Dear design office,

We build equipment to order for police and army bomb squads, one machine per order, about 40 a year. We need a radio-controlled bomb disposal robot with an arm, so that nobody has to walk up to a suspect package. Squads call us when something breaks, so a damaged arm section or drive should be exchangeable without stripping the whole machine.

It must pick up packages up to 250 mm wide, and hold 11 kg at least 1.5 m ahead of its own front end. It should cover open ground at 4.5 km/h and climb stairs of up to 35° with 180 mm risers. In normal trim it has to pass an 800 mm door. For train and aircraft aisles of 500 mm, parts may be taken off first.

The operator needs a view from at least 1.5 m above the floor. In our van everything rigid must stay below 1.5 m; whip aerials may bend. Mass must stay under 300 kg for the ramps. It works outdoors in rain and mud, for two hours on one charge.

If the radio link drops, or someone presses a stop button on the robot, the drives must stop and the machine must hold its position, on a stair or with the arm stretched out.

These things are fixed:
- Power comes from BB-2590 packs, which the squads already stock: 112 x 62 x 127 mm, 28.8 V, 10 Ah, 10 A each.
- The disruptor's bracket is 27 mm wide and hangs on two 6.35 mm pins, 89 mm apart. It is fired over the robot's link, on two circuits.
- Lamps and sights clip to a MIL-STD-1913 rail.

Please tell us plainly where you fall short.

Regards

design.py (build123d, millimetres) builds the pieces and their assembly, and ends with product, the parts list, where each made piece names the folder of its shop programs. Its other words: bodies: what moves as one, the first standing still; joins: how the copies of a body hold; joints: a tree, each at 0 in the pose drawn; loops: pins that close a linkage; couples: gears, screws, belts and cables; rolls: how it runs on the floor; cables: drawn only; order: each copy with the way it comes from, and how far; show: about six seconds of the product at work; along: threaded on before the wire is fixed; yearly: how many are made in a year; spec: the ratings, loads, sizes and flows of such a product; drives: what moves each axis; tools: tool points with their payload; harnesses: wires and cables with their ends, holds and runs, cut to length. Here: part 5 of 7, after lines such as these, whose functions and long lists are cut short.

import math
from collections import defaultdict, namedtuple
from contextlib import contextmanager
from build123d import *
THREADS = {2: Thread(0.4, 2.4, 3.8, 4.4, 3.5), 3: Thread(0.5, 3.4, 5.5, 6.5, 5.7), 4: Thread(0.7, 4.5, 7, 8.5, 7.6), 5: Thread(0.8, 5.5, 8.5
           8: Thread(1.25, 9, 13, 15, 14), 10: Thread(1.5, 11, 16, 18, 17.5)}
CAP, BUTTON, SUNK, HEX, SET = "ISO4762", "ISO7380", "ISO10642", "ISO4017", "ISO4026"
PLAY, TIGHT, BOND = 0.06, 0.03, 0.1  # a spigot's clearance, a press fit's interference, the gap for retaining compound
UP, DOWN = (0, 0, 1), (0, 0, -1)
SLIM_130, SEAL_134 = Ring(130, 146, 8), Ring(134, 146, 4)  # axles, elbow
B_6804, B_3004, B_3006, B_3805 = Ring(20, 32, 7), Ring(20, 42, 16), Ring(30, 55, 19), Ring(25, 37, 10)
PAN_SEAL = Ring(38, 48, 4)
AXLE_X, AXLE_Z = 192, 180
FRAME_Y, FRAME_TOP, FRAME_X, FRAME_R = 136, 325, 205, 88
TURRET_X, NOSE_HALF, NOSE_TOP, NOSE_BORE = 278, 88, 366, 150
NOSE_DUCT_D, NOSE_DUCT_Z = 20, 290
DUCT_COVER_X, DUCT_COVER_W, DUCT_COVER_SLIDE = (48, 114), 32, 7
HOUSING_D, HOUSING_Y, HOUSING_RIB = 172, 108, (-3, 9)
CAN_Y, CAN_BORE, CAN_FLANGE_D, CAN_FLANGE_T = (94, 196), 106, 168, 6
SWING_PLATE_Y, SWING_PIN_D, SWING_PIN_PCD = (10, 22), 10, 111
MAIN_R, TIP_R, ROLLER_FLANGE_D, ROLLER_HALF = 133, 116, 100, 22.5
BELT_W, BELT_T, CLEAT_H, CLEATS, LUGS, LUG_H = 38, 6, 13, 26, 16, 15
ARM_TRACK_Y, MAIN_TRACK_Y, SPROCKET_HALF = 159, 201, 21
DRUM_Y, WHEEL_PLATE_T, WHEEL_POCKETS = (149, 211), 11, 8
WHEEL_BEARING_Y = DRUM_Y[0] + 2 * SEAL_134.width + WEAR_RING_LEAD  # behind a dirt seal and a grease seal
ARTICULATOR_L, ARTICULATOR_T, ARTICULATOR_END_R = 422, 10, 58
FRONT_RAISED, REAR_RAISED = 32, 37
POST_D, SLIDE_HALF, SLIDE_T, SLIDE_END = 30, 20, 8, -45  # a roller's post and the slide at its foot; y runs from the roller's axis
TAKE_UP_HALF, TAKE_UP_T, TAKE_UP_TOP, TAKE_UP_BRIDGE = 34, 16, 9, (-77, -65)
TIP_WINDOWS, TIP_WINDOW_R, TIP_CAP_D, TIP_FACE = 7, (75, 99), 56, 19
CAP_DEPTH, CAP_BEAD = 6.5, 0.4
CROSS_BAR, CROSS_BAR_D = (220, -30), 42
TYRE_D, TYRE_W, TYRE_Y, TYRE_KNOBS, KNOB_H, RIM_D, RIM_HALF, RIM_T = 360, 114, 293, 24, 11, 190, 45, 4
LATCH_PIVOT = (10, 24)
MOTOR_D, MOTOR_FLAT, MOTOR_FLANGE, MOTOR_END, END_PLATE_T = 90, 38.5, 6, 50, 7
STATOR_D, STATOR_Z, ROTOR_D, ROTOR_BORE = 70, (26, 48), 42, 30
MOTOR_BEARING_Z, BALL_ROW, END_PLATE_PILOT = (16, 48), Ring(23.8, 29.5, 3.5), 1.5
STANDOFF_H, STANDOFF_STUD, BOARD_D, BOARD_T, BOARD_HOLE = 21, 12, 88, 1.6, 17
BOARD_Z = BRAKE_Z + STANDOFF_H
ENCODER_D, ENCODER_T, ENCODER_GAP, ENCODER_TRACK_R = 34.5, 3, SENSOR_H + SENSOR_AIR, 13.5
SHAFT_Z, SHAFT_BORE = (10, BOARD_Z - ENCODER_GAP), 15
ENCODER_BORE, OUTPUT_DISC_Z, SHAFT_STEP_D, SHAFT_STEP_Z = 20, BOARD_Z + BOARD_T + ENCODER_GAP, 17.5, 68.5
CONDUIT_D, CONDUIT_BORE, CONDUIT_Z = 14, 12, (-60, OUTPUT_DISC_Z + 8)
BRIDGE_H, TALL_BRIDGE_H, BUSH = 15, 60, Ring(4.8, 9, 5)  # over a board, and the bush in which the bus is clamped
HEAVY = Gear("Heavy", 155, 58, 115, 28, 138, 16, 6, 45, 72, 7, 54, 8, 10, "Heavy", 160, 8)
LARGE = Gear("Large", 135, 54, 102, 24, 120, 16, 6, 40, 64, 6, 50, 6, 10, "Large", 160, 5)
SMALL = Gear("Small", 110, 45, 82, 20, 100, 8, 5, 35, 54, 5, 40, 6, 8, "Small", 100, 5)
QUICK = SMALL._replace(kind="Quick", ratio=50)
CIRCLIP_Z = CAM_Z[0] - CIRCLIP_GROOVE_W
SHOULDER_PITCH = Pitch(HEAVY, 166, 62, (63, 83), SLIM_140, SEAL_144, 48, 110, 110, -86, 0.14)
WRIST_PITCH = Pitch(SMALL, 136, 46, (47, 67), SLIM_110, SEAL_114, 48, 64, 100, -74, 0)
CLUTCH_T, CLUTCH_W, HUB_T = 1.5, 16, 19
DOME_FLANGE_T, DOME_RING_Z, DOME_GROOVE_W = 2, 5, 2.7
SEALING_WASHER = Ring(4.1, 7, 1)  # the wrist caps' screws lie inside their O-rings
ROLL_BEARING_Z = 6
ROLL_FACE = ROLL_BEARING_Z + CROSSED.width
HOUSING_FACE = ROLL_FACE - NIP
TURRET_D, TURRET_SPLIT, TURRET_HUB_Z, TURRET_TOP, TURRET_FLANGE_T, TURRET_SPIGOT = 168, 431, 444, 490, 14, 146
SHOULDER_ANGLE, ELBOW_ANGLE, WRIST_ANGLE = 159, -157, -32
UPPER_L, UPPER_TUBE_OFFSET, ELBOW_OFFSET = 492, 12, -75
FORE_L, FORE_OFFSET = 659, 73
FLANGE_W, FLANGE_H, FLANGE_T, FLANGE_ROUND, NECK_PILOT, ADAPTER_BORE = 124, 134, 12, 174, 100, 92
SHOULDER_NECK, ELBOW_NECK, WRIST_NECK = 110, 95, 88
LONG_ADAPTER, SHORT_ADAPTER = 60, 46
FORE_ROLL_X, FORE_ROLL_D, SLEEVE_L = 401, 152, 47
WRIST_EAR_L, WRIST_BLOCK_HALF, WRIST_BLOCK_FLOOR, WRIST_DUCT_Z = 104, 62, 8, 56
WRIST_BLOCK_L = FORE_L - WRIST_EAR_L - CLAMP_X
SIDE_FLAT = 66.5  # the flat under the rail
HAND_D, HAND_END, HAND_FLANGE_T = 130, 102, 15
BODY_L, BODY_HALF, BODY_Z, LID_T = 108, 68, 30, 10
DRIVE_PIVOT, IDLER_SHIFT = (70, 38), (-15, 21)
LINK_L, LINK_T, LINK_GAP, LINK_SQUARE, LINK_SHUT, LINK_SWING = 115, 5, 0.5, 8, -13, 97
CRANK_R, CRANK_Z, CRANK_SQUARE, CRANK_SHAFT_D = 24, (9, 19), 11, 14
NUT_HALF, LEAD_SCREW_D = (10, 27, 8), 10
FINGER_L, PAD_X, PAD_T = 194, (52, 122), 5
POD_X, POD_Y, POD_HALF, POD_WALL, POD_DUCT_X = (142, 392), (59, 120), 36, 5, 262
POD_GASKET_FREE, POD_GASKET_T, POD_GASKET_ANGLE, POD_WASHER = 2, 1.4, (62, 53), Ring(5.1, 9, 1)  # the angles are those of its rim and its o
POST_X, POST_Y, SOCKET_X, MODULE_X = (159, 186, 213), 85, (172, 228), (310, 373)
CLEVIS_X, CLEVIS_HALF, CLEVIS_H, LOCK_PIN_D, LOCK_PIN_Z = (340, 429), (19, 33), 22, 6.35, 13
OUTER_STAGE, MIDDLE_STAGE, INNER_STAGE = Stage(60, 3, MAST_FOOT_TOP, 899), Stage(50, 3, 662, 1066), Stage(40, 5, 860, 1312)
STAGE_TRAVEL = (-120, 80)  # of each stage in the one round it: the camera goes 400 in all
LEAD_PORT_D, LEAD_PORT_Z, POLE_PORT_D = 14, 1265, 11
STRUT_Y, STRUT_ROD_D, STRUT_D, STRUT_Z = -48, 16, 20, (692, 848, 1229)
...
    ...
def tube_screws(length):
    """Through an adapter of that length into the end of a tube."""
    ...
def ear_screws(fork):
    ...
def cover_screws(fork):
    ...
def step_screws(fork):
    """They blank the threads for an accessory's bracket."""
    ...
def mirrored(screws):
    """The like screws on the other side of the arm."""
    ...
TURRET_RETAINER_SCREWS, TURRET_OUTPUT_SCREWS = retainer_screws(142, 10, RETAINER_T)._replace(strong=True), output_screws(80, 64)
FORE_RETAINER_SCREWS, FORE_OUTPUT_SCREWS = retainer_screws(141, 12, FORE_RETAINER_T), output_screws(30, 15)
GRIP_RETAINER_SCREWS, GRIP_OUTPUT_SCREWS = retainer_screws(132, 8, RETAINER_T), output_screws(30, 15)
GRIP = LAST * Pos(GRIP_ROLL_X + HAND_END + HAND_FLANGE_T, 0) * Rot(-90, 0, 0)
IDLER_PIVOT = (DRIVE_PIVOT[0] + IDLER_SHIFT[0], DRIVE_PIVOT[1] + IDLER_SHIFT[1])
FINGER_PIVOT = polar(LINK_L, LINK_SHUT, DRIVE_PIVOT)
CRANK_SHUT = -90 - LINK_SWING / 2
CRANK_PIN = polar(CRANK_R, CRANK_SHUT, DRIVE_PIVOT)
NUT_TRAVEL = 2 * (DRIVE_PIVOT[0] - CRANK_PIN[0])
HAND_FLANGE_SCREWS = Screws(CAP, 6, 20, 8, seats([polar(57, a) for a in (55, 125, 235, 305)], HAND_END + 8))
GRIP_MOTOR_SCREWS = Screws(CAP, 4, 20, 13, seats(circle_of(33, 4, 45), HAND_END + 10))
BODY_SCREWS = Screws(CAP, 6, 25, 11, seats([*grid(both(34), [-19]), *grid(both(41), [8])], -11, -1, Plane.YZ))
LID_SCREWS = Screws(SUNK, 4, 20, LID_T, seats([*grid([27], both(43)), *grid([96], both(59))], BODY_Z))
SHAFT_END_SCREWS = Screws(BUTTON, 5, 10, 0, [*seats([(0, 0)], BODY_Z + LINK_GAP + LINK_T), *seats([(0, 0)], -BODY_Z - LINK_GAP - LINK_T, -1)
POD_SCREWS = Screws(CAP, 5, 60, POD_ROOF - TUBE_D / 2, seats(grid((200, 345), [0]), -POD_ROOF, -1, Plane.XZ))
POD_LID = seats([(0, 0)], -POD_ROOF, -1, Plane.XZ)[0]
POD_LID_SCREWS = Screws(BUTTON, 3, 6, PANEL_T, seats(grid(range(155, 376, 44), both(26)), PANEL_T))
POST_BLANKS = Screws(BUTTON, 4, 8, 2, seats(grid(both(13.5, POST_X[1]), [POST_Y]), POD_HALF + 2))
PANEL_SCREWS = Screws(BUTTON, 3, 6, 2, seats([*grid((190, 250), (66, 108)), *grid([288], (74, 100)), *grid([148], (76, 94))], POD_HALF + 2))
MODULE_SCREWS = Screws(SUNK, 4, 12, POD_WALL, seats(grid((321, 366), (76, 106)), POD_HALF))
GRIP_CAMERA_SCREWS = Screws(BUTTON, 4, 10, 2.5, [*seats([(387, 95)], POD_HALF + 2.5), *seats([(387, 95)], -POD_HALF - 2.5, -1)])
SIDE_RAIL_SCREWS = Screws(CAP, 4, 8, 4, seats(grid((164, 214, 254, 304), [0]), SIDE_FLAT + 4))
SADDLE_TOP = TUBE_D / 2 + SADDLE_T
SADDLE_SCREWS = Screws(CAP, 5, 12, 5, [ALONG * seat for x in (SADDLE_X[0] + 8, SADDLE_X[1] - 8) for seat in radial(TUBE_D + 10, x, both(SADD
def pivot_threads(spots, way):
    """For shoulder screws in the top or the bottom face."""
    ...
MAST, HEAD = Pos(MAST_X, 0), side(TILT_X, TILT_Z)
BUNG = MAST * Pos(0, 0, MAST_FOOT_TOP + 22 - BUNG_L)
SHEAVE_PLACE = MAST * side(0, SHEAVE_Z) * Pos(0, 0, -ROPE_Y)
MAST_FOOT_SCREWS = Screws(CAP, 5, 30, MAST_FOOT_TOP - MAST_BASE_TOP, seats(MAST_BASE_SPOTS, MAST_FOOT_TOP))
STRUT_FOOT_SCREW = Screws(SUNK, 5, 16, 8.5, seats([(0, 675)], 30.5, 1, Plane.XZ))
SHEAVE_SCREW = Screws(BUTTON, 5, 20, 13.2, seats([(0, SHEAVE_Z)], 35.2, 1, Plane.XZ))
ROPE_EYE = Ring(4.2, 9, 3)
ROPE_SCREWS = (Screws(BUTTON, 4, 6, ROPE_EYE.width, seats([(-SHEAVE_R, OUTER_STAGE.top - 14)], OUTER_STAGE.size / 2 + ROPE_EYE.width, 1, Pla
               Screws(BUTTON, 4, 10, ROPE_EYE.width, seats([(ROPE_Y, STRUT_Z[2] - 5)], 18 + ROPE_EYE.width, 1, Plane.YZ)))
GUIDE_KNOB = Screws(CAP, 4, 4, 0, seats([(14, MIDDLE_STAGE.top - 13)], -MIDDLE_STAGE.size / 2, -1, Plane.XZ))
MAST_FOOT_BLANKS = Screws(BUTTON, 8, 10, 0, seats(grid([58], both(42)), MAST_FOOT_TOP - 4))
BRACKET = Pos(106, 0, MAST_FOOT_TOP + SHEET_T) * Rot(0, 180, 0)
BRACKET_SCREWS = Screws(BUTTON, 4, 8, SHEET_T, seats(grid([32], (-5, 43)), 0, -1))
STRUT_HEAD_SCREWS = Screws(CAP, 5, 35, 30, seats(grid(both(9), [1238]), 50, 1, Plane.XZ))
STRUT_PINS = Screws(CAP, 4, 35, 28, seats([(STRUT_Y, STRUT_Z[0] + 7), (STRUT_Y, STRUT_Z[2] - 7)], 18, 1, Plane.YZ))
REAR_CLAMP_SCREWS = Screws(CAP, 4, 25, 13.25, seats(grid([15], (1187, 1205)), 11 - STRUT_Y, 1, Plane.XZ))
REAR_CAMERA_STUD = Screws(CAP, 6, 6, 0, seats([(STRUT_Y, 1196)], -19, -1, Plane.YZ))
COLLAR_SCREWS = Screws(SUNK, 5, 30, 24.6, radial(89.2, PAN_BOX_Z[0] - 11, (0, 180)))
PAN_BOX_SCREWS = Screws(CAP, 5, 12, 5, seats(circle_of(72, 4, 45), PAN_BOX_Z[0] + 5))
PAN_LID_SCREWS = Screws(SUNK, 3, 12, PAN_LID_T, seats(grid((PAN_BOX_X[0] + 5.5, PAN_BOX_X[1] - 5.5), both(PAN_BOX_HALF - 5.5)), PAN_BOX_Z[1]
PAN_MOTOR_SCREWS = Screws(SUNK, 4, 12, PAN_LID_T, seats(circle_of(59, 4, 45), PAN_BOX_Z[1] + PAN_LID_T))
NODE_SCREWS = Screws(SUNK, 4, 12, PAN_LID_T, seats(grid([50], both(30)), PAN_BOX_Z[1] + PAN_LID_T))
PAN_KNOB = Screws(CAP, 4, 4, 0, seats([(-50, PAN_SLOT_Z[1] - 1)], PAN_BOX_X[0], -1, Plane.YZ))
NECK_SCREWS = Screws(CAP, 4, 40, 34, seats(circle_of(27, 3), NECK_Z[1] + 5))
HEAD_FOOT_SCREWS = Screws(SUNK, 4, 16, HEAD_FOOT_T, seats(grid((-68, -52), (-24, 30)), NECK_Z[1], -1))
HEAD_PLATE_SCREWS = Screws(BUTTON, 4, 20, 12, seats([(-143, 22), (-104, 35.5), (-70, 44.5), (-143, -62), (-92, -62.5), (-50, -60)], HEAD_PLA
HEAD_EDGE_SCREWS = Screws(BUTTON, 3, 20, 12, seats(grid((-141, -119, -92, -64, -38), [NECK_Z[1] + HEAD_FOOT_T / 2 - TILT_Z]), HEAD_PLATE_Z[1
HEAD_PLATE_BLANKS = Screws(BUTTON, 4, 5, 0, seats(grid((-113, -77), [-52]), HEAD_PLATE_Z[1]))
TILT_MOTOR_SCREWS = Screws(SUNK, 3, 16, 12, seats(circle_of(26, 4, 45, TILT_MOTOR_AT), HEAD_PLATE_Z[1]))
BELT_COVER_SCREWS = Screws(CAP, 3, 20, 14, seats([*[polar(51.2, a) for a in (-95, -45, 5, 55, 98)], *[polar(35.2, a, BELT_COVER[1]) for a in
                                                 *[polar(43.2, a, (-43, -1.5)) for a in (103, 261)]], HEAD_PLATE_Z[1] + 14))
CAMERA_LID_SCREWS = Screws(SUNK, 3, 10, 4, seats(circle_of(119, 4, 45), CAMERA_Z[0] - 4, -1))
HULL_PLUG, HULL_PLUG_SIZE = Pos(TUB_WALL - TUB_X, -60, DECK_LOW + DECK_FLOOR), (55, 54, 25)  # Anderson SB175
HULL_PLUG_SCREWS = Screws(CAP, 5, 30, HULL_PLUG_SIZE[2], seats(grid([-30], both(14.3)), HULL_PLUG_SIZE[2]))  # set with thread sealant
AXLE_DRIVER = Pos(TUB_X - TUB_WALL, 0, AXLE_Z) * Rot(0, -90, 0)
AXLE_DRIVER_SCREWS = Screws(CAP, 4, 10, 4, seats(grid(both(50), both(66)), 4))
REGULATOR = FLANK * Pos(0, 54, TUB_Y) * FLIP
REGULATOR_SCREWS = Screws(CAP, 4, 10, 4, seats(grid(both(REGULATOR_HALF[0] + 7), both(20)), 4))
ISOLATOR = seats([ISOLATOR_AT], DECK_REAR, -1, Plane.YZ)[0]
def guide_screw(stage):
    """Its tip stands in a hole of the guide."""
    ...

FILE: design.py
def make_cable_clip(opening):
    with BuildPart() as clip:
        prism(rect(both(6), both(6), 1), 0, 1.2)
        prism(wrap((-3.9, 1, 0), (3.9, 1, 0), (0, CLIP_AXIS, 3.9)), -3, 3, Plane.YZ)
        bore(opening, -3, 3, [(0, CLIP_AXIS)], Plane.YZ)
    return clip.part


# ---------------------------------------------------------------- Putting it together

PLACES, BODIES, SCREW_KINDS = defaultdict(list), defaultdict(list, hull=[]), {}
JOINS, JOINTS, COUPLES, LOOPS, DRIVES, HARNESSES = [], [], [], [], [], []
BENCHES = [[]]  # the steps of the robot, then those of each group that is being built aside


def point(frame, x=0, y=0, z=0):
    return [round(v, 4) for v in (frame * Pos(x, y, z)).position]


def direction(frame, way=UP):
    return [round(v, 6) for v in ((frame * Pos(*way)).position - frame.position).normalized()]


def copy(piece, body, place):
    PLACES[piece].append(place)
    BODIES[body].append(f"{piece}-{len(PLACES[piece])}")
    return BODIES[body][-1]


def step(names, frame, way=UP, travel=120):
    BENCHES[-1].append({"put": list(names), "from": direction(frame, way), "travel": travel})


def by_path(frame, *moves):
    """The last step's way is not straight: these moves lead out of its place."""
    BENCHES[-1][-1] = {"put": BENCHES[-1][-1]["put"], "path": [[round(v * math.hypot(*move), 4) for v in direction(frame, move)] for move in moves]}


def put(piece, body, place, way=UP, travel=120, **joins):
    """One copy in a step of its own. It comes from way, in its own frame; joins name what it is pressed, glued or clamped to."""
    name = copy(piece, body, place)
    step([name], place, way, travel)
    JOINS.extend([name, other, how] for how, other in joins.items())
    return name


def put_all(piece, body, places, way=UP, travel=40, **joins):
    names = [copy(piece, body, place) for place in places]
    step(names, places[0], way, travel)
    JOINS.extend([name, other, how] for how, other in joins.items() for name in names)
    return names


def put_unit(parts, place, way=UP, travel=120):
    """The parts (piece, body) of a bought unit, in one step."""
    names = [copy(piece, body, place) for piece, body in parts]
    step(names, place, way, travel)
    return names


def put_bearing(name, inner_body, outer_body, place, way=UP, travel=120):
    return put_unit([(f"{name} inner", inner_body), (f"{name} outer", outer_body)], place, way, travel)


def put_in_panel(piece, body, place, d, wall):
    """A switch or socket from outside, and its nut from inside."""
    name = put(piece, body, place)
    put(f"Panel nut {PANEL_THREADS[d][0]}", body, place * Pos(0, 0, -wall), DOWN, 36)
    return name


def lay(name):
    """A belt or a rubber ring, which is stretched into its place."""
    BENCHES[-1].append({"put": [name], "in_place": "wound"})  # it is endless, and is pulled over its wheels or into its groove
    return name


def fasten(screws, body, frame):
    piece = {CAP: "High-tensile screw" if screws.strong else "Cap screw", BUTTON: "Button screw", SUNK: "Countersunk screw", HEX: "Bolt", SET: "Set screw"}[screws.kind] + f" M{screws.d}x{screws.length}"
    SCREW_KINDS[piece] = screws
    ways = defaultdict(list)
    for seat in screws.moved(frame).seats:
        ways[tuple(direction(seat))].append(seat)
    for places in ways.values():
        put_all(piece, body, places, UP, screws.length + 20)


def press(*pairs):
    JOINS.extend([a, b, "press"] for a, b in pairs)


@contextmanager
def aside(name, frame, way=UP, travel=200):
    """What is put within is built on a bench, and then goes in as one."""
    BENCHES.append([])
    yield
    steps = BENCHES.pop()
    BENCHES[-1].append({"group": name, "steps": steps})
    step([f"@{name}"], frame, way, travel)


def joint(name, on, moves, frame, way=UP, kind="hinge", **more):
    JOINTS.append({"name": name, "type": kind, "on": on, "moves": moves, "at": point(frame), "axis": direction(frame, way), **more})


def drive(name, by, rated, peak, speed, brake=True):
    DRIVES.append({"joint": name, "by": list(by), "rated": rated, "peak": peak, "speed": speed, "brake": brake})


def copies(piece, shape):
    return [place * shape for place in PLACES[piece]]


def made(folder, finish="aluminium", material="aluminium 6061-T6", **more):
    return {"folder": folder, "material": material, "finish": finish, **more}


def panel_thread(d, start, end, male=True):
    return {"male": male, "d": d, "pitch": PANEL_THREADS[d][1], "from": [0, 0, start], "to": [0, 0, end]}


def panel_nut(d, size):
    return bought(f"panel nut {size}", round(0.023 * (0.87 * PANEL_THREADS[d][2] ** 2 - 0.79 * d ** 2), 1), "nickel", "brass", threads=[panel_thread(d, 0, -PANEL_NUT_T, False)])


def bought(name, grams, finish="steel", material="steel", tapped=(), **more):
    """A bought part; tapped: the screw sets that go into it."""
    threads = [{"male": False, "d": s.d, "pitch": THREADS[s.d].pitch, "from": point(seat, z=-s.grip), "to": point(seat, z=-s.length - 1.5 * THREADS[s.d].pitch)}
               for s in tapped for seat in s.seats]
    return {"bought": name, "grams": grams, "finish": finish, "material": material, **({"threads": threads} if threads else {}), **more}


def fit_hull():
    put("Floor", "hull", HULL)
    fit_tub_electrics()
    for turn in (HULL, HALF_TURN):
        with aside(f"bulkhead {len(PLACES['Bulkhead']) + 1}", turn):
            put("Bulkhead", "hull", turn)
            put("Axle driver", "hull", turn * AXLE_DRIVER)
            fasten(AXLE_DRIVER_SCREWS, "hull", turn * AXLE_DRIVER)
    for flank in (FLANK, HALF_TURN * FLANK):
        with aside(f"side frame {len(PLACES['Side frame']) + 1}", flank):
            put("Side frame", "hull", flank)
            if flank is FLANK:
                put("Shunt regulator", "hull", REGULATOR)
                fasten(REGULATOR_SCREWS, "hull", REGULATOR)
        fasten(FLOOR_SCREWS, "hull", flank)
        fasten(BULKHEAD_SCREWS, "hull", flank)
    deck = put("Deck", "hull", HULL)
    for flank, y in zip((FLANK, HALF_TURN * FLANK), both(-RAIL.position.Y)):
        fasten(DECK_SCREWS, "hull", flank)
        put("Deck rail", "hull", Pos(0, y, FRAME_TOP))
        fasten(RAIL_SCREWS, "hull", Pos(0, y, FRAME_TOP))
    put("Breather", "hull", Pos(TURRET_X + NOSE_HALF - 8, 0, NOSE_DUCT_Z) * Rot(0, 90, 0), glue=deck)
    put("Hull plug", "hull", HULL_PLUG)
    fasten(HULL_PLUG_SCREWS, "hull", HULL_PLUG)
    put_in_panel("Isolator", "hull", ISOLATOR, ISOLATOR_D, 6)


def fit_take_up_guide(on, foot):
    with aside(f"take-up guide {len(PLACES['Take-up guide']) + 1}", foot):
        guide = put("Take-up guide", on, foot)
        put_all("Dowel", on, [foot * place for place in TAKE_UP_DOWELS], DOWN, press=guide)
    fasten(TAKE_UP_SCREWS, on, foot)


def fit_roller(name, on, foot, kind, post, length, couple):
    """It runs on the back of that couple's track. The slide lies between the jack screw's head and a lock nut, so the screw moves it both ways."""
    place, under = foot * Pos(0, 0, length), foot * JACK_SCREW.seats[0] * FLIP
    with aside(name, place, (0, 1, 0), 75):
        roller = put(f"{kind} roller", name, place)
        inner, outer = put_bearing("Roller bearing", on, name, place * Pos(0, 0, -B_3004.width / 2))
        press((outer, roller))
        put(post, on, foot, DOWN, press=inner)
        put("Roller washer", on, place * Pos(0, 0, B_3004.width / 2))
        fasten(ROLLER_SCREW, on, place)
        put("Roller cap", name, place * Pos(0, 0, ROLLER_HALF - CAP_DEPTH), snap=roller)
        put("Jack screw", on, foot * JACK_SCREW.seats[0])
        put("Collar nut", on, under * Pos(0, 0, POST_D / 2 - SLIDE_END), UP, 50)
    put("Jam nut", on, under * Pos(0, 0, POST_D / 2 - TAKE_UP_BRIDGE[0]))
    by_path(foot, (0, -10, 0), (0, 0, 120))
    joint(name, on, name, Pos(place.position), (0, 1, 0))
    COUPLES.append({**couple, "follows": name, "between": [roller, couple["between"][1]], "crossed": True})


def fit_track(kind, body, place):
    """The rubber is moulded round the cords, and the finished track goes over its wheels."""
    track, cords = copy(f"{kind} track", body, place), copy(f"{kind} track cords", body, place)
    BENCHES[-1].append({"group": track.lower(), "steps": [{"put": [cords]}, {"put": [track], "in_place": "poured"}]})
    lay(f"@{track.lower()}")
    JOINS.append([track, cords, "overmould"])
    return track


def fit_shoe(kind, body, place, bolts):
    with aside(f"{kind} shoe {len(PLACES[f'{kind} shoe']) + 1}".lower(), place):
        put(f"{kind} shoe bracket", body, place)
        put(f"{kind} shoe", body, place, (0, -1, 0))
        fasten(SHOE_SCREWS, body, place)
    fasten(bolts, body, place)


def fit_tip(name, on, arm, hand):
    place = arm * Pos(ARTICULATOR_L, 0, ARM_TRACK_Y)
    lug = max((frame.position for frame in along_track(ARM_TRACK, LUGS, ARM_FIRST_LUG)), key=lambda spot: spot.X + spot.Y / 4)
    meshed = place * Rot(0, 0, hand * math.degrees(math.atan2(lug.Y, lug.X - ARTICULATOR_L)))
    carrier = put("Tip carrier", on, place)
    fasten(CARRIER_SCREWS, on, place)
    with aside(name, place):
        half = put("Tip sprocket", name, meshed)
        inner, outer = put_bearing("Tip bearing", on, name, place * Pos(0, 0, -B_3006.width / 2), DOWN)
        put("Tip sprocket plate", name, meshed * FLIP)
        fasten(REAR_TIP_SCREWS if "rear" in name else TIP_SCREWS, name, meshed)
        if "rear" in name:
            put_all("Sprocket nut", name, [meshed * Pos(seat.position.X, seat.position.Y, TIP_FACE) for seat in TIP_SCREWS.seats])
    press((inner, carrier), (outer, half))
    put("Tip washer", on, place)
    fasten(TIP_END_SCREW, on, place)
    put("Tip cap", name, place * Pos(0, 0, TIP_FACE - CAP_DEPTH), snap=half)
    joint(name, on, name, Pos(place.position), (0, 1, 0))
    return half


def fit_can(corner):
    can = put("Axle can", "hull", corner)
    for place in (Pos(0, 0, CAN_Y[0] + SLIM_130.width), Pos(0, 0, WHEEL_BEARING_Y) * FLIP):
        put("Wear ring", "hull", corner * place, DOWN, glue=can)
    return can


def fit_track_wheel(name, corner, can):
    with aside(f"{name} drum", corner):
        drum = put("Track drum", name, corner)
        for y, way in ((WHEEL_BEARING_Y, DOWN), (CAN_Y[1] - SLIM_130.width, UP)):
            inner, outer = put_bearing("Slim bearing 130", "hull", name, corner * Pos(0, 0, y), way)
            press((inner, can), (outer, drum))
        for y in (DRUM_Y[0] + SEAL_134.width, DRUM_Y[0]):  # the second one's lip faces the dirt, and grease fills the room between them
            put("Lip seal 134", name, corner * Pos(0, 0, y), DOWN, press=drum)
        put("Track wheel ring", name, corner, DOWN)
    joint(name, "hull", name, Pos(corner.position), (0, 1, 0))
    return drum

def fit_wheel(name, corner, angle):
    """The wheel slides onto the stub axle and over its four screw heads, and the latch keeps it there."""
    place = corner * Rot(0, 0, angle)
    put("Stub axle", name, corner)
    fasten(STUB_SCREWS, name, corner)
    with aside(name, place):
        put("Wheel hub", name, place)
        rim, tyre = put_unit([("Rim", name), ("Tyre", name)], place * Pos(0, 0, TYRE_Y))
        put("Valve", name, place * Pos(*polar(60, 225), TYRE_Y), press=rim)  # it snaps into the rim; the tyre's air space and the way to it are not drawn
        fasten(RIM_BOLTS, name, place)
    latch = put_unit([("Latch base", name), ("Latch lever", f"{name} latch"), ("Latch grip", f"{name} latch")], place * LATCH, (1, 0, 0), 10)
    fasten(LATCH_SCREWS, name, place * LATCH)
    joint(f"{name} latch", name, f"{name} latch", place * LATCH * Pos(LATCH_PIVOT[0], 0, LATCH_PIVOT[1]), (0, -1, 0), range=[0, 30], holds_by=latch[:2])
    TYRES.append([name, tyre])


Corner = namedtuple("Corner", "name end hand axle wheel arm")  # hand is 1 at the two driven corners, -1 at the two that hold a swing motor
TYRES, CORNERS = [], []
for flank_name, flank, ends in (("right", FLANK, ("front", "rear")), ("left", HALF_TURN * FLANK, ("rear", "front"))):
    for end, hand in zip(ends, (1, -1)):
        axle = flank * Pos(hand * AXLE_X, 0) * Rot(0, 0, 90 - 90 * hand)
        CORNERS.append(Corner(f"{flank_name} {end}", end, hand, axle, axle * Rot(0, 0, hand * WHEEL_MESH[end]), axle * Rot(0, 0, hand * (FRONT_RAISED if end == "front" else REAR_RAISED))))


def fit_running_gear():
    """Two like axles, turned end for end: the front one drives the right side and the rear one the left."""
    drums, tips = {}, {}
    for end, raised, highest in (("front", FRONT_RAISED, 90), ("rear", REAR_RAISED, 75)):  # higher up, the rear cross bar meets the mast base
        swing = f"{end} articulators"
        free, driven = sorted((c for c in CORNERS if c.end == end), key=lambda c: c.hand)
        pivots = {}
        with aside(swing, driven.axle, (1, 0, 0), 400):
            housing = put("Axle housing", swing, free.arm)
            for c in (free, driven):
                pivots[c.name], outer = put_bearing("Slim bearing 130", "hull", swing, c.axle * Pos(0, 0, CAN_Y[0]))
                press((outer, housing))
                put("Lip seal 134", swing, c.axle * Pos(0, 0, HOUSING_Y - SEAL_134.width), press=housing)
                with aside(f"{c.name} articulator", c.arm):
                    put("Articulator frame", swing, c.arm)
                    tips[c.name] = fit_tip(f"{c.name} tip", swing, c.arm, c.hand)
                fasten(ARTICULATOR_SCREWS, swing, c.arm)
            if end == "rear":
                put("Cross bar", swing, driven.arm * Pos(*CROSS_BAR), (0, -1, 0))
                for c in (free, driven):
                    fasten(CROSS_SCREW, swing, c.arm * Pos(CROSS_BAR[0], c.hand * CROSS_BAR[1]))
        with aside(f"{end} swing drive", free.axle, UP, 260):
            cans = {free.name: fit_can(free.axle)}
            motor = [copy("Swing gearmotor", "hull", free.axle), copy("Swing output", swing, free.arm)]
            step(motor, free.axle, DOWN)
            fasten(CAN_INNER_SCREWS, "hull", free.axle)
            plate = put("Swing plate", swing, free.arm, DOWN)
            fasten(SWING_SCREWS, swing, free.arm)
            put_all("Swing pin", swing, [free.arm * Pos(x, y, SWING_PLATE_Y[0]) for x, y in circle_of(SWING_PIN_PCD, 4, 45)], DOWN, press=plate)
            put("Swing magnet", swing, free.arm * Pos(0, 0, SWING_PLATE_Y[0]), DOWN, glue=plate)
        with aside(f"{end} travel can", driven.axle, UP, 120):
            cans[driven.name] = fit_can(driven.axle)
        joint(swing, "hull", swing, driven.axle, range=[-60 - raised, highest - raised])
        drive(swing, motor, 950, 1200, 10)
        for c in (free, driven):
            wheel = f"{c.name} wheel"
            press((pivots[c.name], cans[c.name]))
            fasten(CAN_SCREWS, "hull", c.axle)
            put("Duct cover", "hull", c.axle * Pos(-AXLE_X, 0, FRAME_Y - SHEET_T - BOND), glue=f"Side frame-{1 + c.name.startswith('left')}")
            by_path(c.axle, (-DUCT_COVER_SLIDE, 0, 0), (0, 0, 40))
            drums[c.name] = fit_track_wheel(wheel, c.wheel, cans[c.name])
            if c is driven:
                with aside(f"{end} travel drive", c.axle, UP, 260):
                    motor = [copy("Travel gearmotor", "hull", c.axle), copy("Travel output", wheel, c.wheel)]
                    step(motor, c.axle)
                    put("Swing sensor", "hull", c.axle * Pos(0, 0, -8), DOWN, glue=motor[0])
                drive(wheel, motor, 150, 230, 490)  # full torque up to 350 degrees a second; above that the driver weakens the field
            else:
                put("Can lid", "hull", c.axle)
            fasten(CAN_OUTER_SCREWS, "hull", c.axle)
            put("Track wheel plate", wheel, c.wheel)
            fasten(WHEEL_SCREWS, wheel, c.wheel)
        fasten(TRAVEL_SCREWS, f"{driven.name} wheel", driven.wheel)
    for c in CORNERS:
        swing = f"{c.end} articulators"
        fit_shoe("Arm", swing, c.arm * arm_shoe(c.hand), ARM_SHOE_BOLTS)
        fit_take_up_guide(swing, c.arm * arm_take_up(c.hand))
        track = fit_track("Articulator", swing, c.arm * Pos(0, 0, ARM_TRACK_Y) * Rot(90 - 90 * c.hand, 0, 0))
        COUPLES.append({"follows": f"{c.name} tip", "drive": f"{c.name} wheel", "between": [tips[c.name], drums[c.name]], "belt": track})
        fit_roller(f"{c.name} roller", swing, c.arm * arm_take_up(c.hand), "Arm", "Short roller post", ARM_POST_L, COUPLES[-1])
    for flank, (driven, free) in ((FLANK, CORNERS[:2]), (HALF_TURN * FLANK, CORNERS[2:])):
        fit_shoe("Main", "hull", flank * MAIN_SHOE, MAIN_SHOE_BOLTS)
        fit_take_up_guide("hull", flank * MAIN_TAKE_UP)
        track = fit_track("Main", "hull", FLANK * Pos(0, 0, MAIN_TRACK_Y if flank is FLANK else -MAIN_TRACK_Y))
        COUPLES.insert(0, {"follows": f"{free.name} wheel", "drive": f"{driven.name} wheel", "between": [drums[free.name], drums[driven.name]], "belt": track})
        fit_roller(f"{driven.name.split()[0]} middle roller", "hull", flank * MAIN_TAKE_UP, "Main", "Long roller post", MAIN_POST_L, COUPLES[0])
    for c, angle in zip(CORNERS, (-90, 180, 0, 90)):
        fit_wheel(f"{c.name} wheel", c.wheel, angle)


Motor = namedtuple("Motor", "name frame stator brake board clip bush hub foot")
MOTORS = {}


def fit_flexspline(gear, moves, frame):
    cup = put(f"{gear.kind} flexspline", moves, frame)
    fasten(boss_screws(gear), moves, frame)
    return cup


def fit_encoder(name, kind, body, frame, z, screws):
    with aside(f"{name} {kind.lower()} encoder", frame, UP, 40):
        hub = put(f"{kind} encoder hub", body, frame)
        put("Encoder ring", body, frame * Pos(0, 0, z), UP if kind == "Motor" else DOWN, glue=hub)
        fasten(screws, body, frame)
    return hub


def fit_bridge(piece, body, place, screws):
    """Gives the hold in its bush, which is closed with the joint in the middle of its range."""
    bridge = put(piece, body, place, UP, 40)
    fasten(screws, body, place)
    return {"by": put("Strain relief", body, place, UP, 20, snap=bridge), "at": point(place, z=SHEET_T / 2), "along": direction(place)}


def fit_motor(name, gear, on, moves, frame, cup, conduit, foot, rating, slip_ring=False):
    """Motor, brake, encoder, board and first stage go in as one. on: the body that holds them; moves: that of the flexspline."""
    rotor, carrier, rolls = f"{name} rotor", f"{name} carrier", name.endswith(("roll", "turret"))
    put(f"{gear.kind} circular spline", on, frame, UP, 200)
    with aside(f"{name} motor", frame):
        housing = put(f"{gear.name} motor housing", on, frame)
        front = put_bearing("Motor bearing", rotor, on, frame * Pos(0, 0, MOTOR_BEARING_Z[0]))
        stator = put("Stator", on, frame * Pos(0, 0, STATOR_Z[0]), glue=housing)
        with aside(rotor, frame):
            shaft = put("Motor shaft", rotor, frame)
            magnets = put("Rotor", rotor, frame * Pos(0, 0, STATOR_Z[0] + 1), glue=shaft)
            rear = put_bearing("Motor bearing", rotor, on, frame * Pos(0, 0, MOTOR_BEARING_Z[1]))
        put("Wave washer", on, frame * Pos(0, 0, MOTOR_BEARING_Z[1] + B_6804.width))
        put("Motor end plate", on, frame)
        press((front[0], shaft), (rear[0], shaft))
        JOINS.append([front[1], housing, "glue"])
        put_all("Standoff", on, STANDOFF_STUDS.moved(frame).seats)
        brake, _ = put_unit([("Brake", on), ("Brake disc", rotor)], frame)
        fasten(BRAKE_SCREWS, on, frame)
        fit_encoder(name, "Motor", rotor, frame, SHAFT_Z[1] - ENCODER_T, MOTOR_HUB_SCREWS)
        board = put("Joint board", on, frame * Pos(0, 0, BOARD_Z))
        put_all("Standoff", on, BOARD_SCREWS.moved(frame).seats) if slip_ring else fasten(BOARD_SCREWS._replace(seats=BOARD_SCREWS.seats[1:2]), on, frame)
        hold = None if rolls else clip(on, housing, frame * Pos(MOTOR_FLAT, 0, MOTOR_END - 7) * ALONG)
        stage = [("heavy " * (gear is HEAVY) + part).capitalize() for part in ("sun gear", "ring gear", "planet carrier")]
        sun = put(stage[0], rotor, frame, DOWN, glue=shaft)
        ring, planets = put_unit(zip(stage[1:], (on, carrier)), frame, DOWN)
        press((ring, housing))
        cam = put(f"{gear.kind} wave generator", carrier, frame, DOWN)
        put("Circlip", carrier, frame * Pos(0, 0, CIRCLIP_Z), DOWN, 20)
    fasten(spline_screws(gear), on, frame)
    hub, bush = fit_encoder(name, "Output", moves, frame, OUTPUT_DISC_Z, OUTPUT_HUB_SCREWS), None
    if not slip_ring:
        post, height = ("Tall bridge standoff", TALL_BRIDGE_H) if name == "forearm roll" else ("Bridge standoff", BRIDGE_H)
        put_all(post, on, [frame * seat for seat in seats(BRIDGE_SPOTS, BOARD_Z + BOARD_T)])
        bush = fit_bridge("Bus bridge", on, frame * Pos(0, 0, BOARD_Z + BOARD_T + height), FLANGE_BRIDGE_SCREWS._replace(seats=seats(BRIDGE_SPOTS, SHEET_T)))
    joint(carrier, on, carrier, frame)
    joint(rotor, on, rotor, frame)
    COUPLES.append({"follows": carrier, "drive": name, "ratio": gear.ratio if rolls else -gear.ratio, "between": [cam, cup], "unit": True})
    COUPLES.append({"follows": rotor, "drive": carrier, "ratio": gear.first, "between": [sun, planets], "unit": True})
    drive(name, (stator, magnets), *rating)
    MOTORS[name] = Motor(name, frame, stator, brake, board, hold, bush, hub, foot)


def fit_roll_joint(name, title, gear, on, moves, frame, screws, rating, **more):
    inside = frame * roll_drive(gear)
    housing = put(f"{title} housing", on, frame)
    with aside(f"{name} output", frame):
        hub = put(f"{gear.name} roll hub", moves, inside)
        put_all("Dowel", moves, [frame * place for place in HUB_DOWELS], press=hub)
        inner, outer = put_bearing("Crossed roller bearing", moves, on, frame * Pos(0, 0, ROLL_BEARING_Z))
        cup = fit_flexspline(gear, moves, inside)
        conduit = put("Conduit", moves, inside * Pos(0, 0, CONDUIT_Z[0]), glue=hub)
    press((inner, hub), (outer, housing))
    with aside(f"{name} retainer", frame):
        retainer = put(f"{title} retainer", on, frame)
        put("Lip seal 95", on, frame * Pos(0, 0, ROLL_FACE + 2), DOWN, press=retainer)
    fasten(screws, on, frame)
    fit_motor(name, gear, on, moves, inside, cup, conduit, CONDUIT_Z[0], rating, slip_ring=not more)
    joint(name, on, moves, frame, **more)


def fit_drum(name, size, fork_body, link_body, fork_frame, frame, rating):
    """A pitch joint is built up on its right ear, and the clutch is pressed home before the flexspline goes on. Gives the left inner ring."""
    inside, title, seal = frame * pitch_drive(size), name.split()[0].title(), size.half - size.seal.width

    def close_end(end):
        inner, outer = put_bearing(f"Slim bearing {size.bearing.bore}", fork_body, link_body, end * Pos(0, 0, seal - size.bearing.width))
        put(f"Lip seal {size.seal.bore}", link_body, end * Pos(0, 0, seal), press=drum)
        press((outer, drum))
        return inner

    ear = put(f"{title} ear right", fork_body, fork_frame)
    with aside(f"{name} clutch", frame, DOWN):
        hub = put(f"{size.gear.name} pitch hub", fork_body, inside)
        press((put(f"{size.gear.name} clutch ring", fork_body, frame * Pos(0, 0, size.boss_at + HUB_T - CLUTCH_W), press=hub), ear))
    cup = fit_flexspline(size.gear, fork_body, inside)
    conduit = put("Wrist conduit" if size is WRIST_PITCH else "Long conduit", fork_body, inside * Pos(0, 0, size.conduit), glue=ear)
    with aside(f"{name} drum", frame, DOWN):
        drum = put(f"{title} drum", link_body, frame)
        JOINS.append([close_end(frame), ear, "glue"])
    fit_motor(name, size.gear, link_body, fork_body, inside, cup, conduit, size.conduit, rating)
    if size is SHOULDER_PITCH:
        put("Shoulder spacer", link_body, frame, DOWN, glue=drum)
    return close_end(frame * FLIP)


def fit_fork(fork, body, link_body, frame, link_frame, rating):
    """The joint comes onto the block's dowels with its right ear, and the left ear closes the fork."""
    name = fork.name.lower()
    for way in (UP, DOWN):
        put_all("Dowel", body, [frame * seat for seat in seats(fork.dowels, way[2] * fork.size.ear[0])], way, press=f"{fork.name} block-1")
    with aside(f"{name} joint", frame, UP, 260):
        ring = fit_drum(name, fork.size, body, link_body, frame, link_frame, rating)
    fasten(ear_screws(fork), body, frame)
    put(f"{fork.name} ear left", body, frame, DOWN, glue=ring)
    fasten(mirrored(ear_screws(fork)), body, frame)
    for hand, way, turn, flip in (("right", UP, Pos(), lambda screws: screws), ("left", DOWN, FLIP, mirrored)):
        CAPS.append((fork, hand, body, frame, frame * turn * Pos(0, 0, fork.size.ear[1]), way, flip))


def fasten_corners(body, frame):
    """These screws are brought in from the side, beside the tube."""
    for hand in both(1):
        fasten(CORNER_SCREWS._replace(seats=[seat for seat in CORNER_SCREWS.seats if seat.position.X * hand > 0]), body, frame)
        by_path(frame, (0, 0, CORNER_SCREWS.length + 3), (150 * hand, 0, 0))


def fit_link(adapter, length, tube, body, frame):
    put(tube, body, frame * Pos(0, 0, length), DOWN, 200)
    put(adapter, body, frame, DOWN)
    fasten(tube_screws(length), body, frame)


CAPS = []  # they go on last, once the bus is plugged in


def fit_turret():
    base = put("Turret base", "hull", TURRET_BASE)
    fasten(TURRET_SCREWS, "hull", TURRET_BASE)
    put("Dowel", "hull", TURRET_ROLL * TURRET_DOWEL[0], press=base)
    with aside("turret joint", TURRET_ROLL):
        fit_roll_joint("turret", "Turret", LARGE, "hull", "turret", TURRET_ROLL, TURRET_RETAINER_SCREWS, (380, 840, 20), range=[-180, 180])
    halves = [Pos(TURRET_X, 0, TURRET_SPLIT) * turn for turn in (HULL, HALF_TURN)]
    for place in halves:
        put("Turret clamp", "hull", place, (-1, 0, 0), clamp=base)
        JOINS.append([BODIES["hull"][-1], "Turret housing-1", "clamp"])
    for place in halves:
        fasten(TURRET_CLAMP_SCREWS, "hull", place)
    with aside("turret top", TURRET_ROLL):
        top = put("Turret top", "turret", TURRET_ROLL)
        put_all("Dowel", "turret", [TURRET_ROLL * place for place in TURRET_TOP_DOWELS], press=top)
    put("Shoulder block", "turret", SHOULDER_FORK, (0, 1, 0))
    fasten(TURRET_OUTPUT_SCREWS, "turret", TURRET_ROLL)


def fit_upper_arm():
    fit_fork(SHOULDER_EARS, "turret", "upper arm", SHOULDER_FORK, UPPER, (750, 1100, 10))
    joint("shoulder", "turret", "upper arm", SHOULDER_FORK, range=[-174, 6])
    neck, flange = UPPER * Pos(SHOULDER_NECK, UPPER_TUBE_OFFSET) * ALONG, ELBOW_FORK * ELBOW_FLANGE
    put("Dowel", "upper arm", neck * FLANGE_DOWEL[0], press="Shoulder drum-1")
    with aside("upper arm link", neck, UP, 40):
        fit_link("Long adapter", LONG_ADAPTER, "Upper tube", "upper arm", neck)
        fasten(UPPER_BLANKING_SCREWS, "upper arm", neck * Pos(0, 0, LONG_ADAPTER))
        put("Elbow flange", "upper arm", flange, DOWN)
        fasten(tube_screws(FLANGE_T), "upper arm", flange)
    fasten_corners("upper arm", neck)
    with aside("elbow block", flange, DOWN, 40):
        block = put("Elbow block", "upper arm", ELBOW_FORK)
        put("Dowel", "upper arm", flange * FLANGE_DOWEL[0], press=block)
    fasten_corners("upper arm", flange)
    for piece, screws in (("Bumper bracket", BUMPER_BRACKET_SCREWS), ("Bumper", BUMPER_SCREWS)):
        put(piece, "upper arm", ELBOW_FORK, (0, -1, 0))
        fasten(screws, "upper arm", ELBOW_FORK)


def fit_forearm():
    fit_fork(ELBOW_EARS, "upper arm", "forearm", ELBOW_FORK, FORE, (586, 800, 15))
    joint("elbow", "upper arm", "forearm", ELBOW_FORK, range=[-18, 222])
    neck, clamp = FORE * Pos(ELBOW_NECK, FORE_OFFSET) * ALONG, WRIST_FORK * WRIST_BLOCK
    put("Dowel", "forearm", neck * FLANGE_DOWEL[0], press="Elbow drum-1")
    with aside("forearm link", neck):
        fit_roll_joint("forearm roll", "Forearm roll", SMALL, "forearm", "wrist", FORE_ROLL, FORE_RETAINER_SCREWS, (178, 430, 30), range=[-180, 180])
        BENCHES[-1].insert(1, {"put": [copy("Roll sleeve", "forearm", FORE_ROLL * Pos(0, 0, HOUSING_FACE - SLEEVE_L))], "from": direction(FORE_ROLL), "travel": 60})
        JOINS.append(["Roll sleeve-1", "Forearm roll housing-1", "glue"])
        put("Forearm tube", "forearm", neck * Pos(0, 0, SHORT_ADAPTER), DOWN)
        fasten(FORE_TUBE_SCREWS, "forearm", FORE_ROLL)
        put("Short adapter", "forearm", neck, DOWN)
        fasten(tube_screws(SHORT_ADAPTER), "forearm", neck)
    fasten_corners("forearm", neck)
    flange = put("Roll flange", "wrist", FORE_ROLL)
    fasten(FORE_OUTPUT_SCREWS, "wrist", FORE_ROLL)
    bush = fit_bridge("Flange bridge", "wrist", FORE_ROLL * FLANGE_BRIDGE, FLANGE_BRIDGE_SCREWS)
    put_all("Wrist pin", "wrist", [clamp * seat for seat in seats(WRIST_PINS, 0)], press=flange)
    with aside("wrist joint", clamp):
        ring = fit_drum("wrist pitch", WRIST_PITCH, "wrist", "last link", WRIST_FORK, LAST, (178, 350, 20))
        put("Wrist ear left", "wrist", WRIST_FORK, DOWN, glue=ring)
        with aside("wrist block", clamp, DOWN):
            block = put("Wrist block", "wrist", clamp)
            hold = clip("wrist", block, clamp * Pos(-26, 0, WRIST_BLOCK_L - WRIST_BLOCK_FLOOR) * FLIP)
            put_all("Dowel", "wrist", [WRIST_FORK * shift * WRIST_EAR_DOWEL[0] for shift in (Pos(), Pos(0, 0, -114))], press=block)
        fasten(WRIST_EAR_SCREWS, "wrist", WRIST_FORK)
        fasten(mirrored(WRIST_EAR_SCREWS), "wrist", WRIST_FORK)
    joint("wrist pitch", "wrist", "last link", WRIST_FORK, range=[-100 - WRIST_ANGLE, 100 - WRIST_ANGLE])
    half = put("Clamp half right", "wrist", clamp, (-1, 0, 0), clamp=flange)
    put("Clamp half left", "wrist", clamp * HALF_TURN, (-1, 0, 0))
    JOINS.append([half, block, "clamp"])
    fasten(CLAMP_SCREWS, "wrist", clamp)
    return bush, hold


def fit_last_link():
    neck, inside = LAST * Pos(WRIST_NECK, 0) * ALONG, GRIP_ROLL * roll_drive(SMALL)
    put("Dowel", "last link", neck * FLANGE_DOWEL[0], press="Wrist drum-1")
    with aside("last link", neck):
        fit_roll_joint("gripper roll", "Gripper roll", QUICK, "last link", "hand", GRIP_ROLL, GRIP_RETAINER_SCREWS, (40, 120, 60))
        shelf = inside * Pos(0, 0, BOARD_Z + BOARD_T + STANDOFF_H)
        plate = put("Slip ring plate", "last link", shelf)
        fasten(BOARD_SCREWS, "last link", inside * Pos(0, 0, STANDOFF_H + 2))
        ring = [copy("Slip ring", "last link", shelf * Pos(0, 0, 2)), copy("Slip ring rotor", "hand", shelf * Pos(0, 0, -20.1))]
        step(ring, shelf)
        JOINS.extend([[ring[0], plate, "glue"], [ring[1], MOTORS["gripper roll"].hub, "glue"]])
        put("Last tube", "last link", LAST * LAST_TUBE, DOWN, 200)
        fasten(LAST_TUBE_SCREWS, "last link", GRIP_ROLL)
        fasten(BLANKING_SCREWS, "last link", LAST * LAST_TUBE)
        put("Short adapter", "last link", neck, DOWN)
        fasten(tube_screws(SHORT_ADAPTER), "last link", neck)
    fasten_corners("last link", neck)


def close_arm():
    for fork, hand, body, frame, foot, way, flip in CAPS:
        put("Dome", body, foot)
        lay(copy("Dome O-ring", body, foot * Pos(0, 0, DOME_RING_Z)))
        put(f"{fork.name} cover {hand}", body, frame, way)
        fasten(flip(cover_screws(fork)), body, frame)
        fasten(flip(step_screws(fork)), body, frame)
    for turn in (Pos(), Rot(0, 180, 0)):
        foot = WRIST_FORK * turn * Pos(0, 0, WRIST_PITCH.ear[1])
        put("Wrist O-ring", "wrist", foot * Pos(0, 0, -0.8))
        put("Wrist cap", "wrist", foot)
        put_all("Sealing washer", "wrist", WRIST_CAP_SCREWS.moved(WRIST_FORK * turn).seats)
        fasten(WRIST_CAP_SCREWS, "wrist", WRIST_FORK * turn * Pos(0, 0, SEALING_WASHER.width))


def fit_gripper():
    put("Hand base", "hand", GRIP_ROLL)
    fasten(GRIP_OUTPUT_SCREWS, "hand", GRIP_ROLL)
    sides = (("left", 1, GRIP), ("right", -1, GRIP * FLIP))
    with aside("gripper", GRIP_ROLL):
        put("Hand flange", "hand", GRIP_ROLL)
        motor = [copy("Grip motor", "hand", GRIP_ROLL), copy("Lead screw", "lead screw", GRIP_ROLL * Pos(0, 0, HAND_END - 12.9))]
        step(motor, GRIP_ROLL, DOWN, 160)
        fasten(GRIP_MOTOR_SCREWS, "hand", GRIP_ROLL)
        nut = put("Gripper nut", "nut", GRIP * Pos(CRANK_PIN[0], 0), (1, 0, 0))
        put("Gripper body", "hand", GRIP, DOWN)
        fasten(BODY_SCREWS, "hand", GRIP)
        for name, way, _ in sides:
            place = GRIP * Pos(DRIVE_PIVOT[0], way * DRIVE_PIVOT[1]) * Rot(0, 0, way * CRANK_SHUT)
            put("Crank shaft", f"{name} crank", place)
            crank = put("Crank", f"{name} crank", place * Pos(0, 0, CRANK_Z[0]))
            put("Dowel", f"{name} crank", place * Pos(CRANK_R, 0, CRANK_Z[0]), press=crank)
        put("Gripper lid", "hand", GRIP)
        fasten(LID_SCREWS, "hand", GRIP)
        for name, way, frame in sides:
            crank, idler, finger = f"{name} crank", f"{name} idler", f"{name} finger"
            root, knuckle = frame * Pos(*DRIVE_PIVOT), frame * Pos(*FINGER_PIVOT)
            for up in both(1):
                put("Drive link", crank, root * Rot(0, 0, LINK_SHUT) * Pos(0, 0, up * (BODY_Z + LINK_GAP + LINK_T / 2)), (0, 0, up))
            fasten(SHAFT_END_SCREWS, crank, root)
            with aside(finger, knuckle, (0, 1, 0)):
                blade = put("Finger", finger, knuckle)
                put("Finger pad", finger, knuckle * Pos(0, PAD_T - 12) * Rot(90, 0, 0), glue=blade)
            joint(crank, "hand", crank, root, range=[0, LINK_SWING])
            joint(finger, crank, finger, knuckle, range=[-LINK_SWING, 0])
            for up, level in zip(both(way), ("lower", "upper")):
                link = f"{level} {idler}"
                put("Idler link", link, frame * Pos(*IDLER_PIVOT, up * (BODY_Z + LINK_GAP + LINK_T / 2)) * Rot(0, 0, LINK_SHUT), (0, 0, up))
                put_all("Shoulder screw", "hand", pivot_threads([IDLER_PIVOT], up).moved(frame).seats)
                put_all("Shoulder screw", finger, pivot_threads([(0, 0), IDLER_SHIFT], up).moved(knuckle).seats)
                joint(link, "hand", link, frame * Pos(*IDLER_PIVOT, up * BODY_Z), range=[0, LINK_SWING])
                LOOPS.append({"between": [link, finger], "at": point(knuckle, *IDLER_SHIFT, up * BODY_Z), "axis": direction(frame)})
            LOOPS.append({"between": ["nut", crank], "at": point(GRIP, CRANK_PIN[0], way * CRANK_PIN[1], 4), "axis": direction(GRIP), "type": "slot", "along": direction(GRIP, (0, 1, 0))})
    fasten(HAND_FLANGE_SCREWS, "hand", GRIP_ROLL)
    joint("gripper", "hand", "nut", GRIP * Pos(CRANK_PIN[0], 0), (1, 0, 0), "slide", range=[0, math.floor(NUT_TRAVEL * 10) / 10])
    joint("lead screw", "hand", "lead screw", GRIP, (1, 0, 0))
    COUPLES.append({"follows": "lead screw", "drive": "gripper", "ratio": -360 / THREADS[LEAD_SCREW_D].pitch, "between": [motor[1], nut]})
    drive("gripper", motor, 2700, 3500, 4)

def fit_accessories():
    body = "last link"
    with aside("accessory housing", LAST, (0, 1, 0)):
        housing = put("Accessory housing", body, LAST)
        put("Firing module", body, LAST, (0, -1, 0))
        fasten(MODULE_SCREWS, body, LAST)
        with aside("socket lid", LAST * POD_LID):
            put("Socket lid", body, LAST * POD_LID)
            for x in SOCKET_X:
                put_in_panel("Capped socket", body, LAST * POD_LID * Pos(x, 0, PANEL_T), SHELL_9.thread, PANEL_T)
        fasten(POD_LID_SCREWS, body, LAST * POD_LID)
        with aside("post panel", LAST):
            put("Post panel", body, LAST)
            fasten(POST_BLANKS, body, LAST)
            put_all("Lock nut", body, [seat * FLIP * Pos(0, 0, POST_BLANKS.grip) for seat in POST_BLANKS.moved(LAST).seats])
            for x, colour in zip(POST_X, ("Red", "Black", "Red")):
                put_in_panel(f"{colour} post", body, LAST * Pos(x, POST_Y, POD_HALF + 2), 7, 2)
        fasten(PANEL_SCREWS, body, LAST)
        put("Gripper camera", body, LAST, (1, 0, 0))
        fasten(GRIP_CAMERA_SCREWS, body, LAST)
        put_all("Housing spacer", body, [seat * Pos(0, 0, -POD_SCREWS.grip) for seat in POD_SCREWS.moved(LAST).seats], DOWN, 70, glue=housing)
        put("Housing gasket", body, LAST, (0, -1, 0), glue=housing)
    put_all("Housing washer", body, POD_SCREWS.moved(LAST).seats)
    fasten(POD_SCREWS, body, LAST * Pos(0, POD_WASHER.width))
    put("Side rail", body, LAST * Pos(0, 0, SIDE_FLAT))
    fasten(SIDE_RAIL_SCREWS, body, LAST)
    put("Saddle key", body, LAST)
    saddle = put("Saddle", body, LAST)
    fasten(SADDLE_SCREWS, body, LAST)
    for x in CLEVIS_X:
        put("Long lock pin", body, LAST * Pos(x, CLEVIS_HALF[1], SADDLE_TOP + LOCK_PIN_Z) * Rot(-90, 0, 0), snap=saddle)  # its button draws the balls in


def fit_head():
    put("Neck", "head", MAST)
    put("Head foot", "head", MAST)
    fasten(NECK_SCREWS, "head", MAST)
    with aside("camera head", MAST):
        plate = put("Head plate", "head", HEAD)
        inner, outer = put_bearing("Tilt bearing", "camera", "head", HEAD * Pos(0, 0, HEAD_PLATE_Z[1] - B_3805.width))
        motor = [copy("Tilt motor", "head", HEAD), copy("Tilt shaft", "tilt shaft", HEAD * Pos(*TILT_MOTOR_AT, 26.1))]
        step(motor, HEAD, DOWN)
        fasten(TILT_MOTOR_SCREWS, "head", HEAD)
        drum = put("Camera drum", "camera", HEAD, DOWN)
        press((inner, drum), (outer, plate))
        put("Zoom camera", "camera", HEAD * Pos(18, 0) * ALONG, glue=drum)
        put("Lens ring", "camera", HEAD * Pos(58, 0) * ALONG, glue=drum)
        small = put("Small pulley", "tilt shaft", HEAD * Pos(*TILT_MOTOR_AT, HEAD_PLATE_Z[1] + 0.2), glue=motor[1])
        large = put("Large pulley", "camera", HEAD * Pos(0, 0, HEAD_PLATE_Z[1]), glue=drum)
        belt = lay(copy("Tilt belt", "head", HEAD * Pos(0, 0, HEAD_PLATE_Z[1])))
        put("Head housing", "head", HEAD, DOWN)
        fasten(HEAD_PLATE_SCREWS, "head", HEAD)
    fasten(HEAD_FOOT_SCREWS, "head", MAST)
    fasten(HEAD_EDGE_SCREWS, "head", HEAD)
    fasten(HEAD_PLATE_BLANKS, "head", HEAD)
    put("Camera lid", "camera", HEAD, DOWN)
    fasten(CAMERA_LID_SCREWS, "camera", HEAD)
    put("Belt cover", "head", HEAD)
    fasten(BELT_COVER_SCREWS, "head", HEAD)
    joint("tilt", "head", "camera", HEAD, range=[-90, 90])
    joint("tilt shaft", "head", "tilt shaft", HEAD * Pos(*TILT_MOTOR_AT))
    COUPLES.append({"follows": "tilt shaft", "drive": "tilt", "between": [small, large], "belt": belt})
    drive("tilt", motor, 4, 5.5, 30, False)


def fit_rope_eye(screw, body):
    put("Rope eye", body, MAST * screw.seats[0] * Pos(0, 0, -ROPE_EYE.width))
    fasten(screw, body, MAST)


def fit_mast():
    """The strut pushes the inner stage out of the middle one. A rope from the outer stage, round the sheave to the strut's head, lifts the middle stage by as much."""
    with aside("outer stage", MAST):
        foot = put("Mast foot", "hull", MAST)
        outer = put("Outer stage", "hull", MAST, weld=foot)  # a 3 mm fillet all round; the spigot only locates the tube
        put("Cable bung", "hull", BUNG, DOWN, press=foot)  # keeps the rain that enters the mast's windows out of the hull
    fasten(MAST_FOOT_SCREWS, "hull", MAST)
    fasten(MAST_FOOT_BLANKS, "hull", MAST)
    put("Accessory bracket", "hull", MAST * BRACKET, DOWN)
    fasten(BRACKET_SCREWS, "hull", MAST * BRACKET)
    middle = "mast middle"
    for name, size, stage, around_it, on, body in (("Middle", "Large", MIDDLE_STAGE, OUTER_STAGE, "hull", middle), ("Inner", "Small", INNER_STAGE, MIDDLE_STAGE, middle, "mast")):
        with aside(f"{name.lower()} stage", MAST, UP, 320):
            tube = put(f"{name} stage", body, MAST)
            if stage is MIDDLE_STAGE:
                put("Nut plate", body, MAST * side(0, 0), (0, -1, 0), glue=tube)
            put(f"{size} slider", body, MAST, DOWN, glue=tube)
        put(f"{size} guide", on, MAST * Pos(0, 0, around_it.top), UP, 320, glue=outer)
        fasten(guide_screw(around_it), on, MAST)
        outer = tube
    put("Pan knob", middle, MAST * GUIDE_KNOB.seats[0])
    put("Mast grommet", "mast", MAST * radial(INNER_STAGE.size, LEAD_PORT_Z, [180])[0], UP, 20, snap=tube)
    put("Strut foot", middle, MAST, (0, -1, 0))
    fasten(STRUT_FOOT_SCREW, middle, MAST)
    put("Sheave", "sheave", SHEAVE_PLACE)
    fasten(SHEAVE_SCREW, middle, MAST)
    fit_rope_eye(ROPE_SCREWS[0], "hull")
    strut = put_unit([("Strut rod", middle), ("Strut tube", "mast")], MAST * Pos(0, STRUT_Y))
    put("Rear camera clamp", "mast", MAST, clamp=strut[1])
    fasten(REAR_CLAMP_SCREWS, "mast", MAST)
    put("Rear camera", "mast", MAST * REAR_CAMERA_STUD.seats[0])
    put("Strut head", "mast", MAST)
    fasten(STRUT_HEAD_SCREWS, "mast", MAST)
    for body, seat in zip((middle, "mast"), STRUT_PINS.seats):
        fasten(STRUT_PINS._replace(seats=[seat]), body, MAST)
    fit_rope_eye(ROPE_SCREWS[1], "mast")
    joint("middle lift", "hull", middle, MAST * Pos(0, 0, OUTER_STAGE.top), UP, "slide", range=list(STAGE_TRAVEL))
    joint("mast lift", middle, "mast", MAST * Pos(0, 0, MIDDLE_STAGE.top), UP, "slide", range=list(STAGE_TRAVEL))
    joint("sheave", middle, "sheave", SHEAVE_PLACE)
    COUPLES.append({"follows": "middle lift", "drive": "mast lift", "ratio": 1, "cable": True})
    drive("mast lift", strut, 300, 450, 8)
    for piece, screws in (("Pan collar", COLLAR_SCREWS), ("Pan box", PAN_BOX_SCREWS)):
        put(piece, "mast", MAST)
        fasten(screws, "mast", MAST)
    put("Pan side plate", "mast", MAST * side(0, 0) * Pos(0, 0, PAN_BOX_HALF), glue="Pan box-1")
    put("Pan knob", "mast", MAST * PAN_KNOB.seats[0])
    hold = clip("mast", "Pan box-1", MAST * Pos(26, 0, PAN_BOX_Z[0] + 5))
    with aside("pan drive", MAST):
        lid = put("Pan lid", "mast", MAST)
        put("Pan seal", "mast", MAST * Pos(0, 0, PAN_BOX_Z[1] + PAN_LID_T - PAN_SEAL.width), press=lid)
        motor = put_unit([("Pan actuator", "mast"), ("Pan output", "head")], MAST, DOWN)
        fasten(PAN_MOTOR_SCREWS, "mast", MAST)
        put("Mast node", "mast", MAST, DOWN)
        fasten(NODE_SCREWS, "mast", MAST)
    fasten(PAN_LID_SCREWS, "mast", MAST)
    joint("pan", "mast", "head", MAST * Pos(0, 0, NECK_Z[0]), range=[-180, 180])
    drive("pan", motor, 5, 9, 45, False)
    fit_head()
    return hold


def fit_grommets(tube, body, frame, ports):
    for z, angle in ports:
        put("Pole grommet", body, frame * radial(POLE_D, z, [angle])[0], UP, 20, snap=tube)
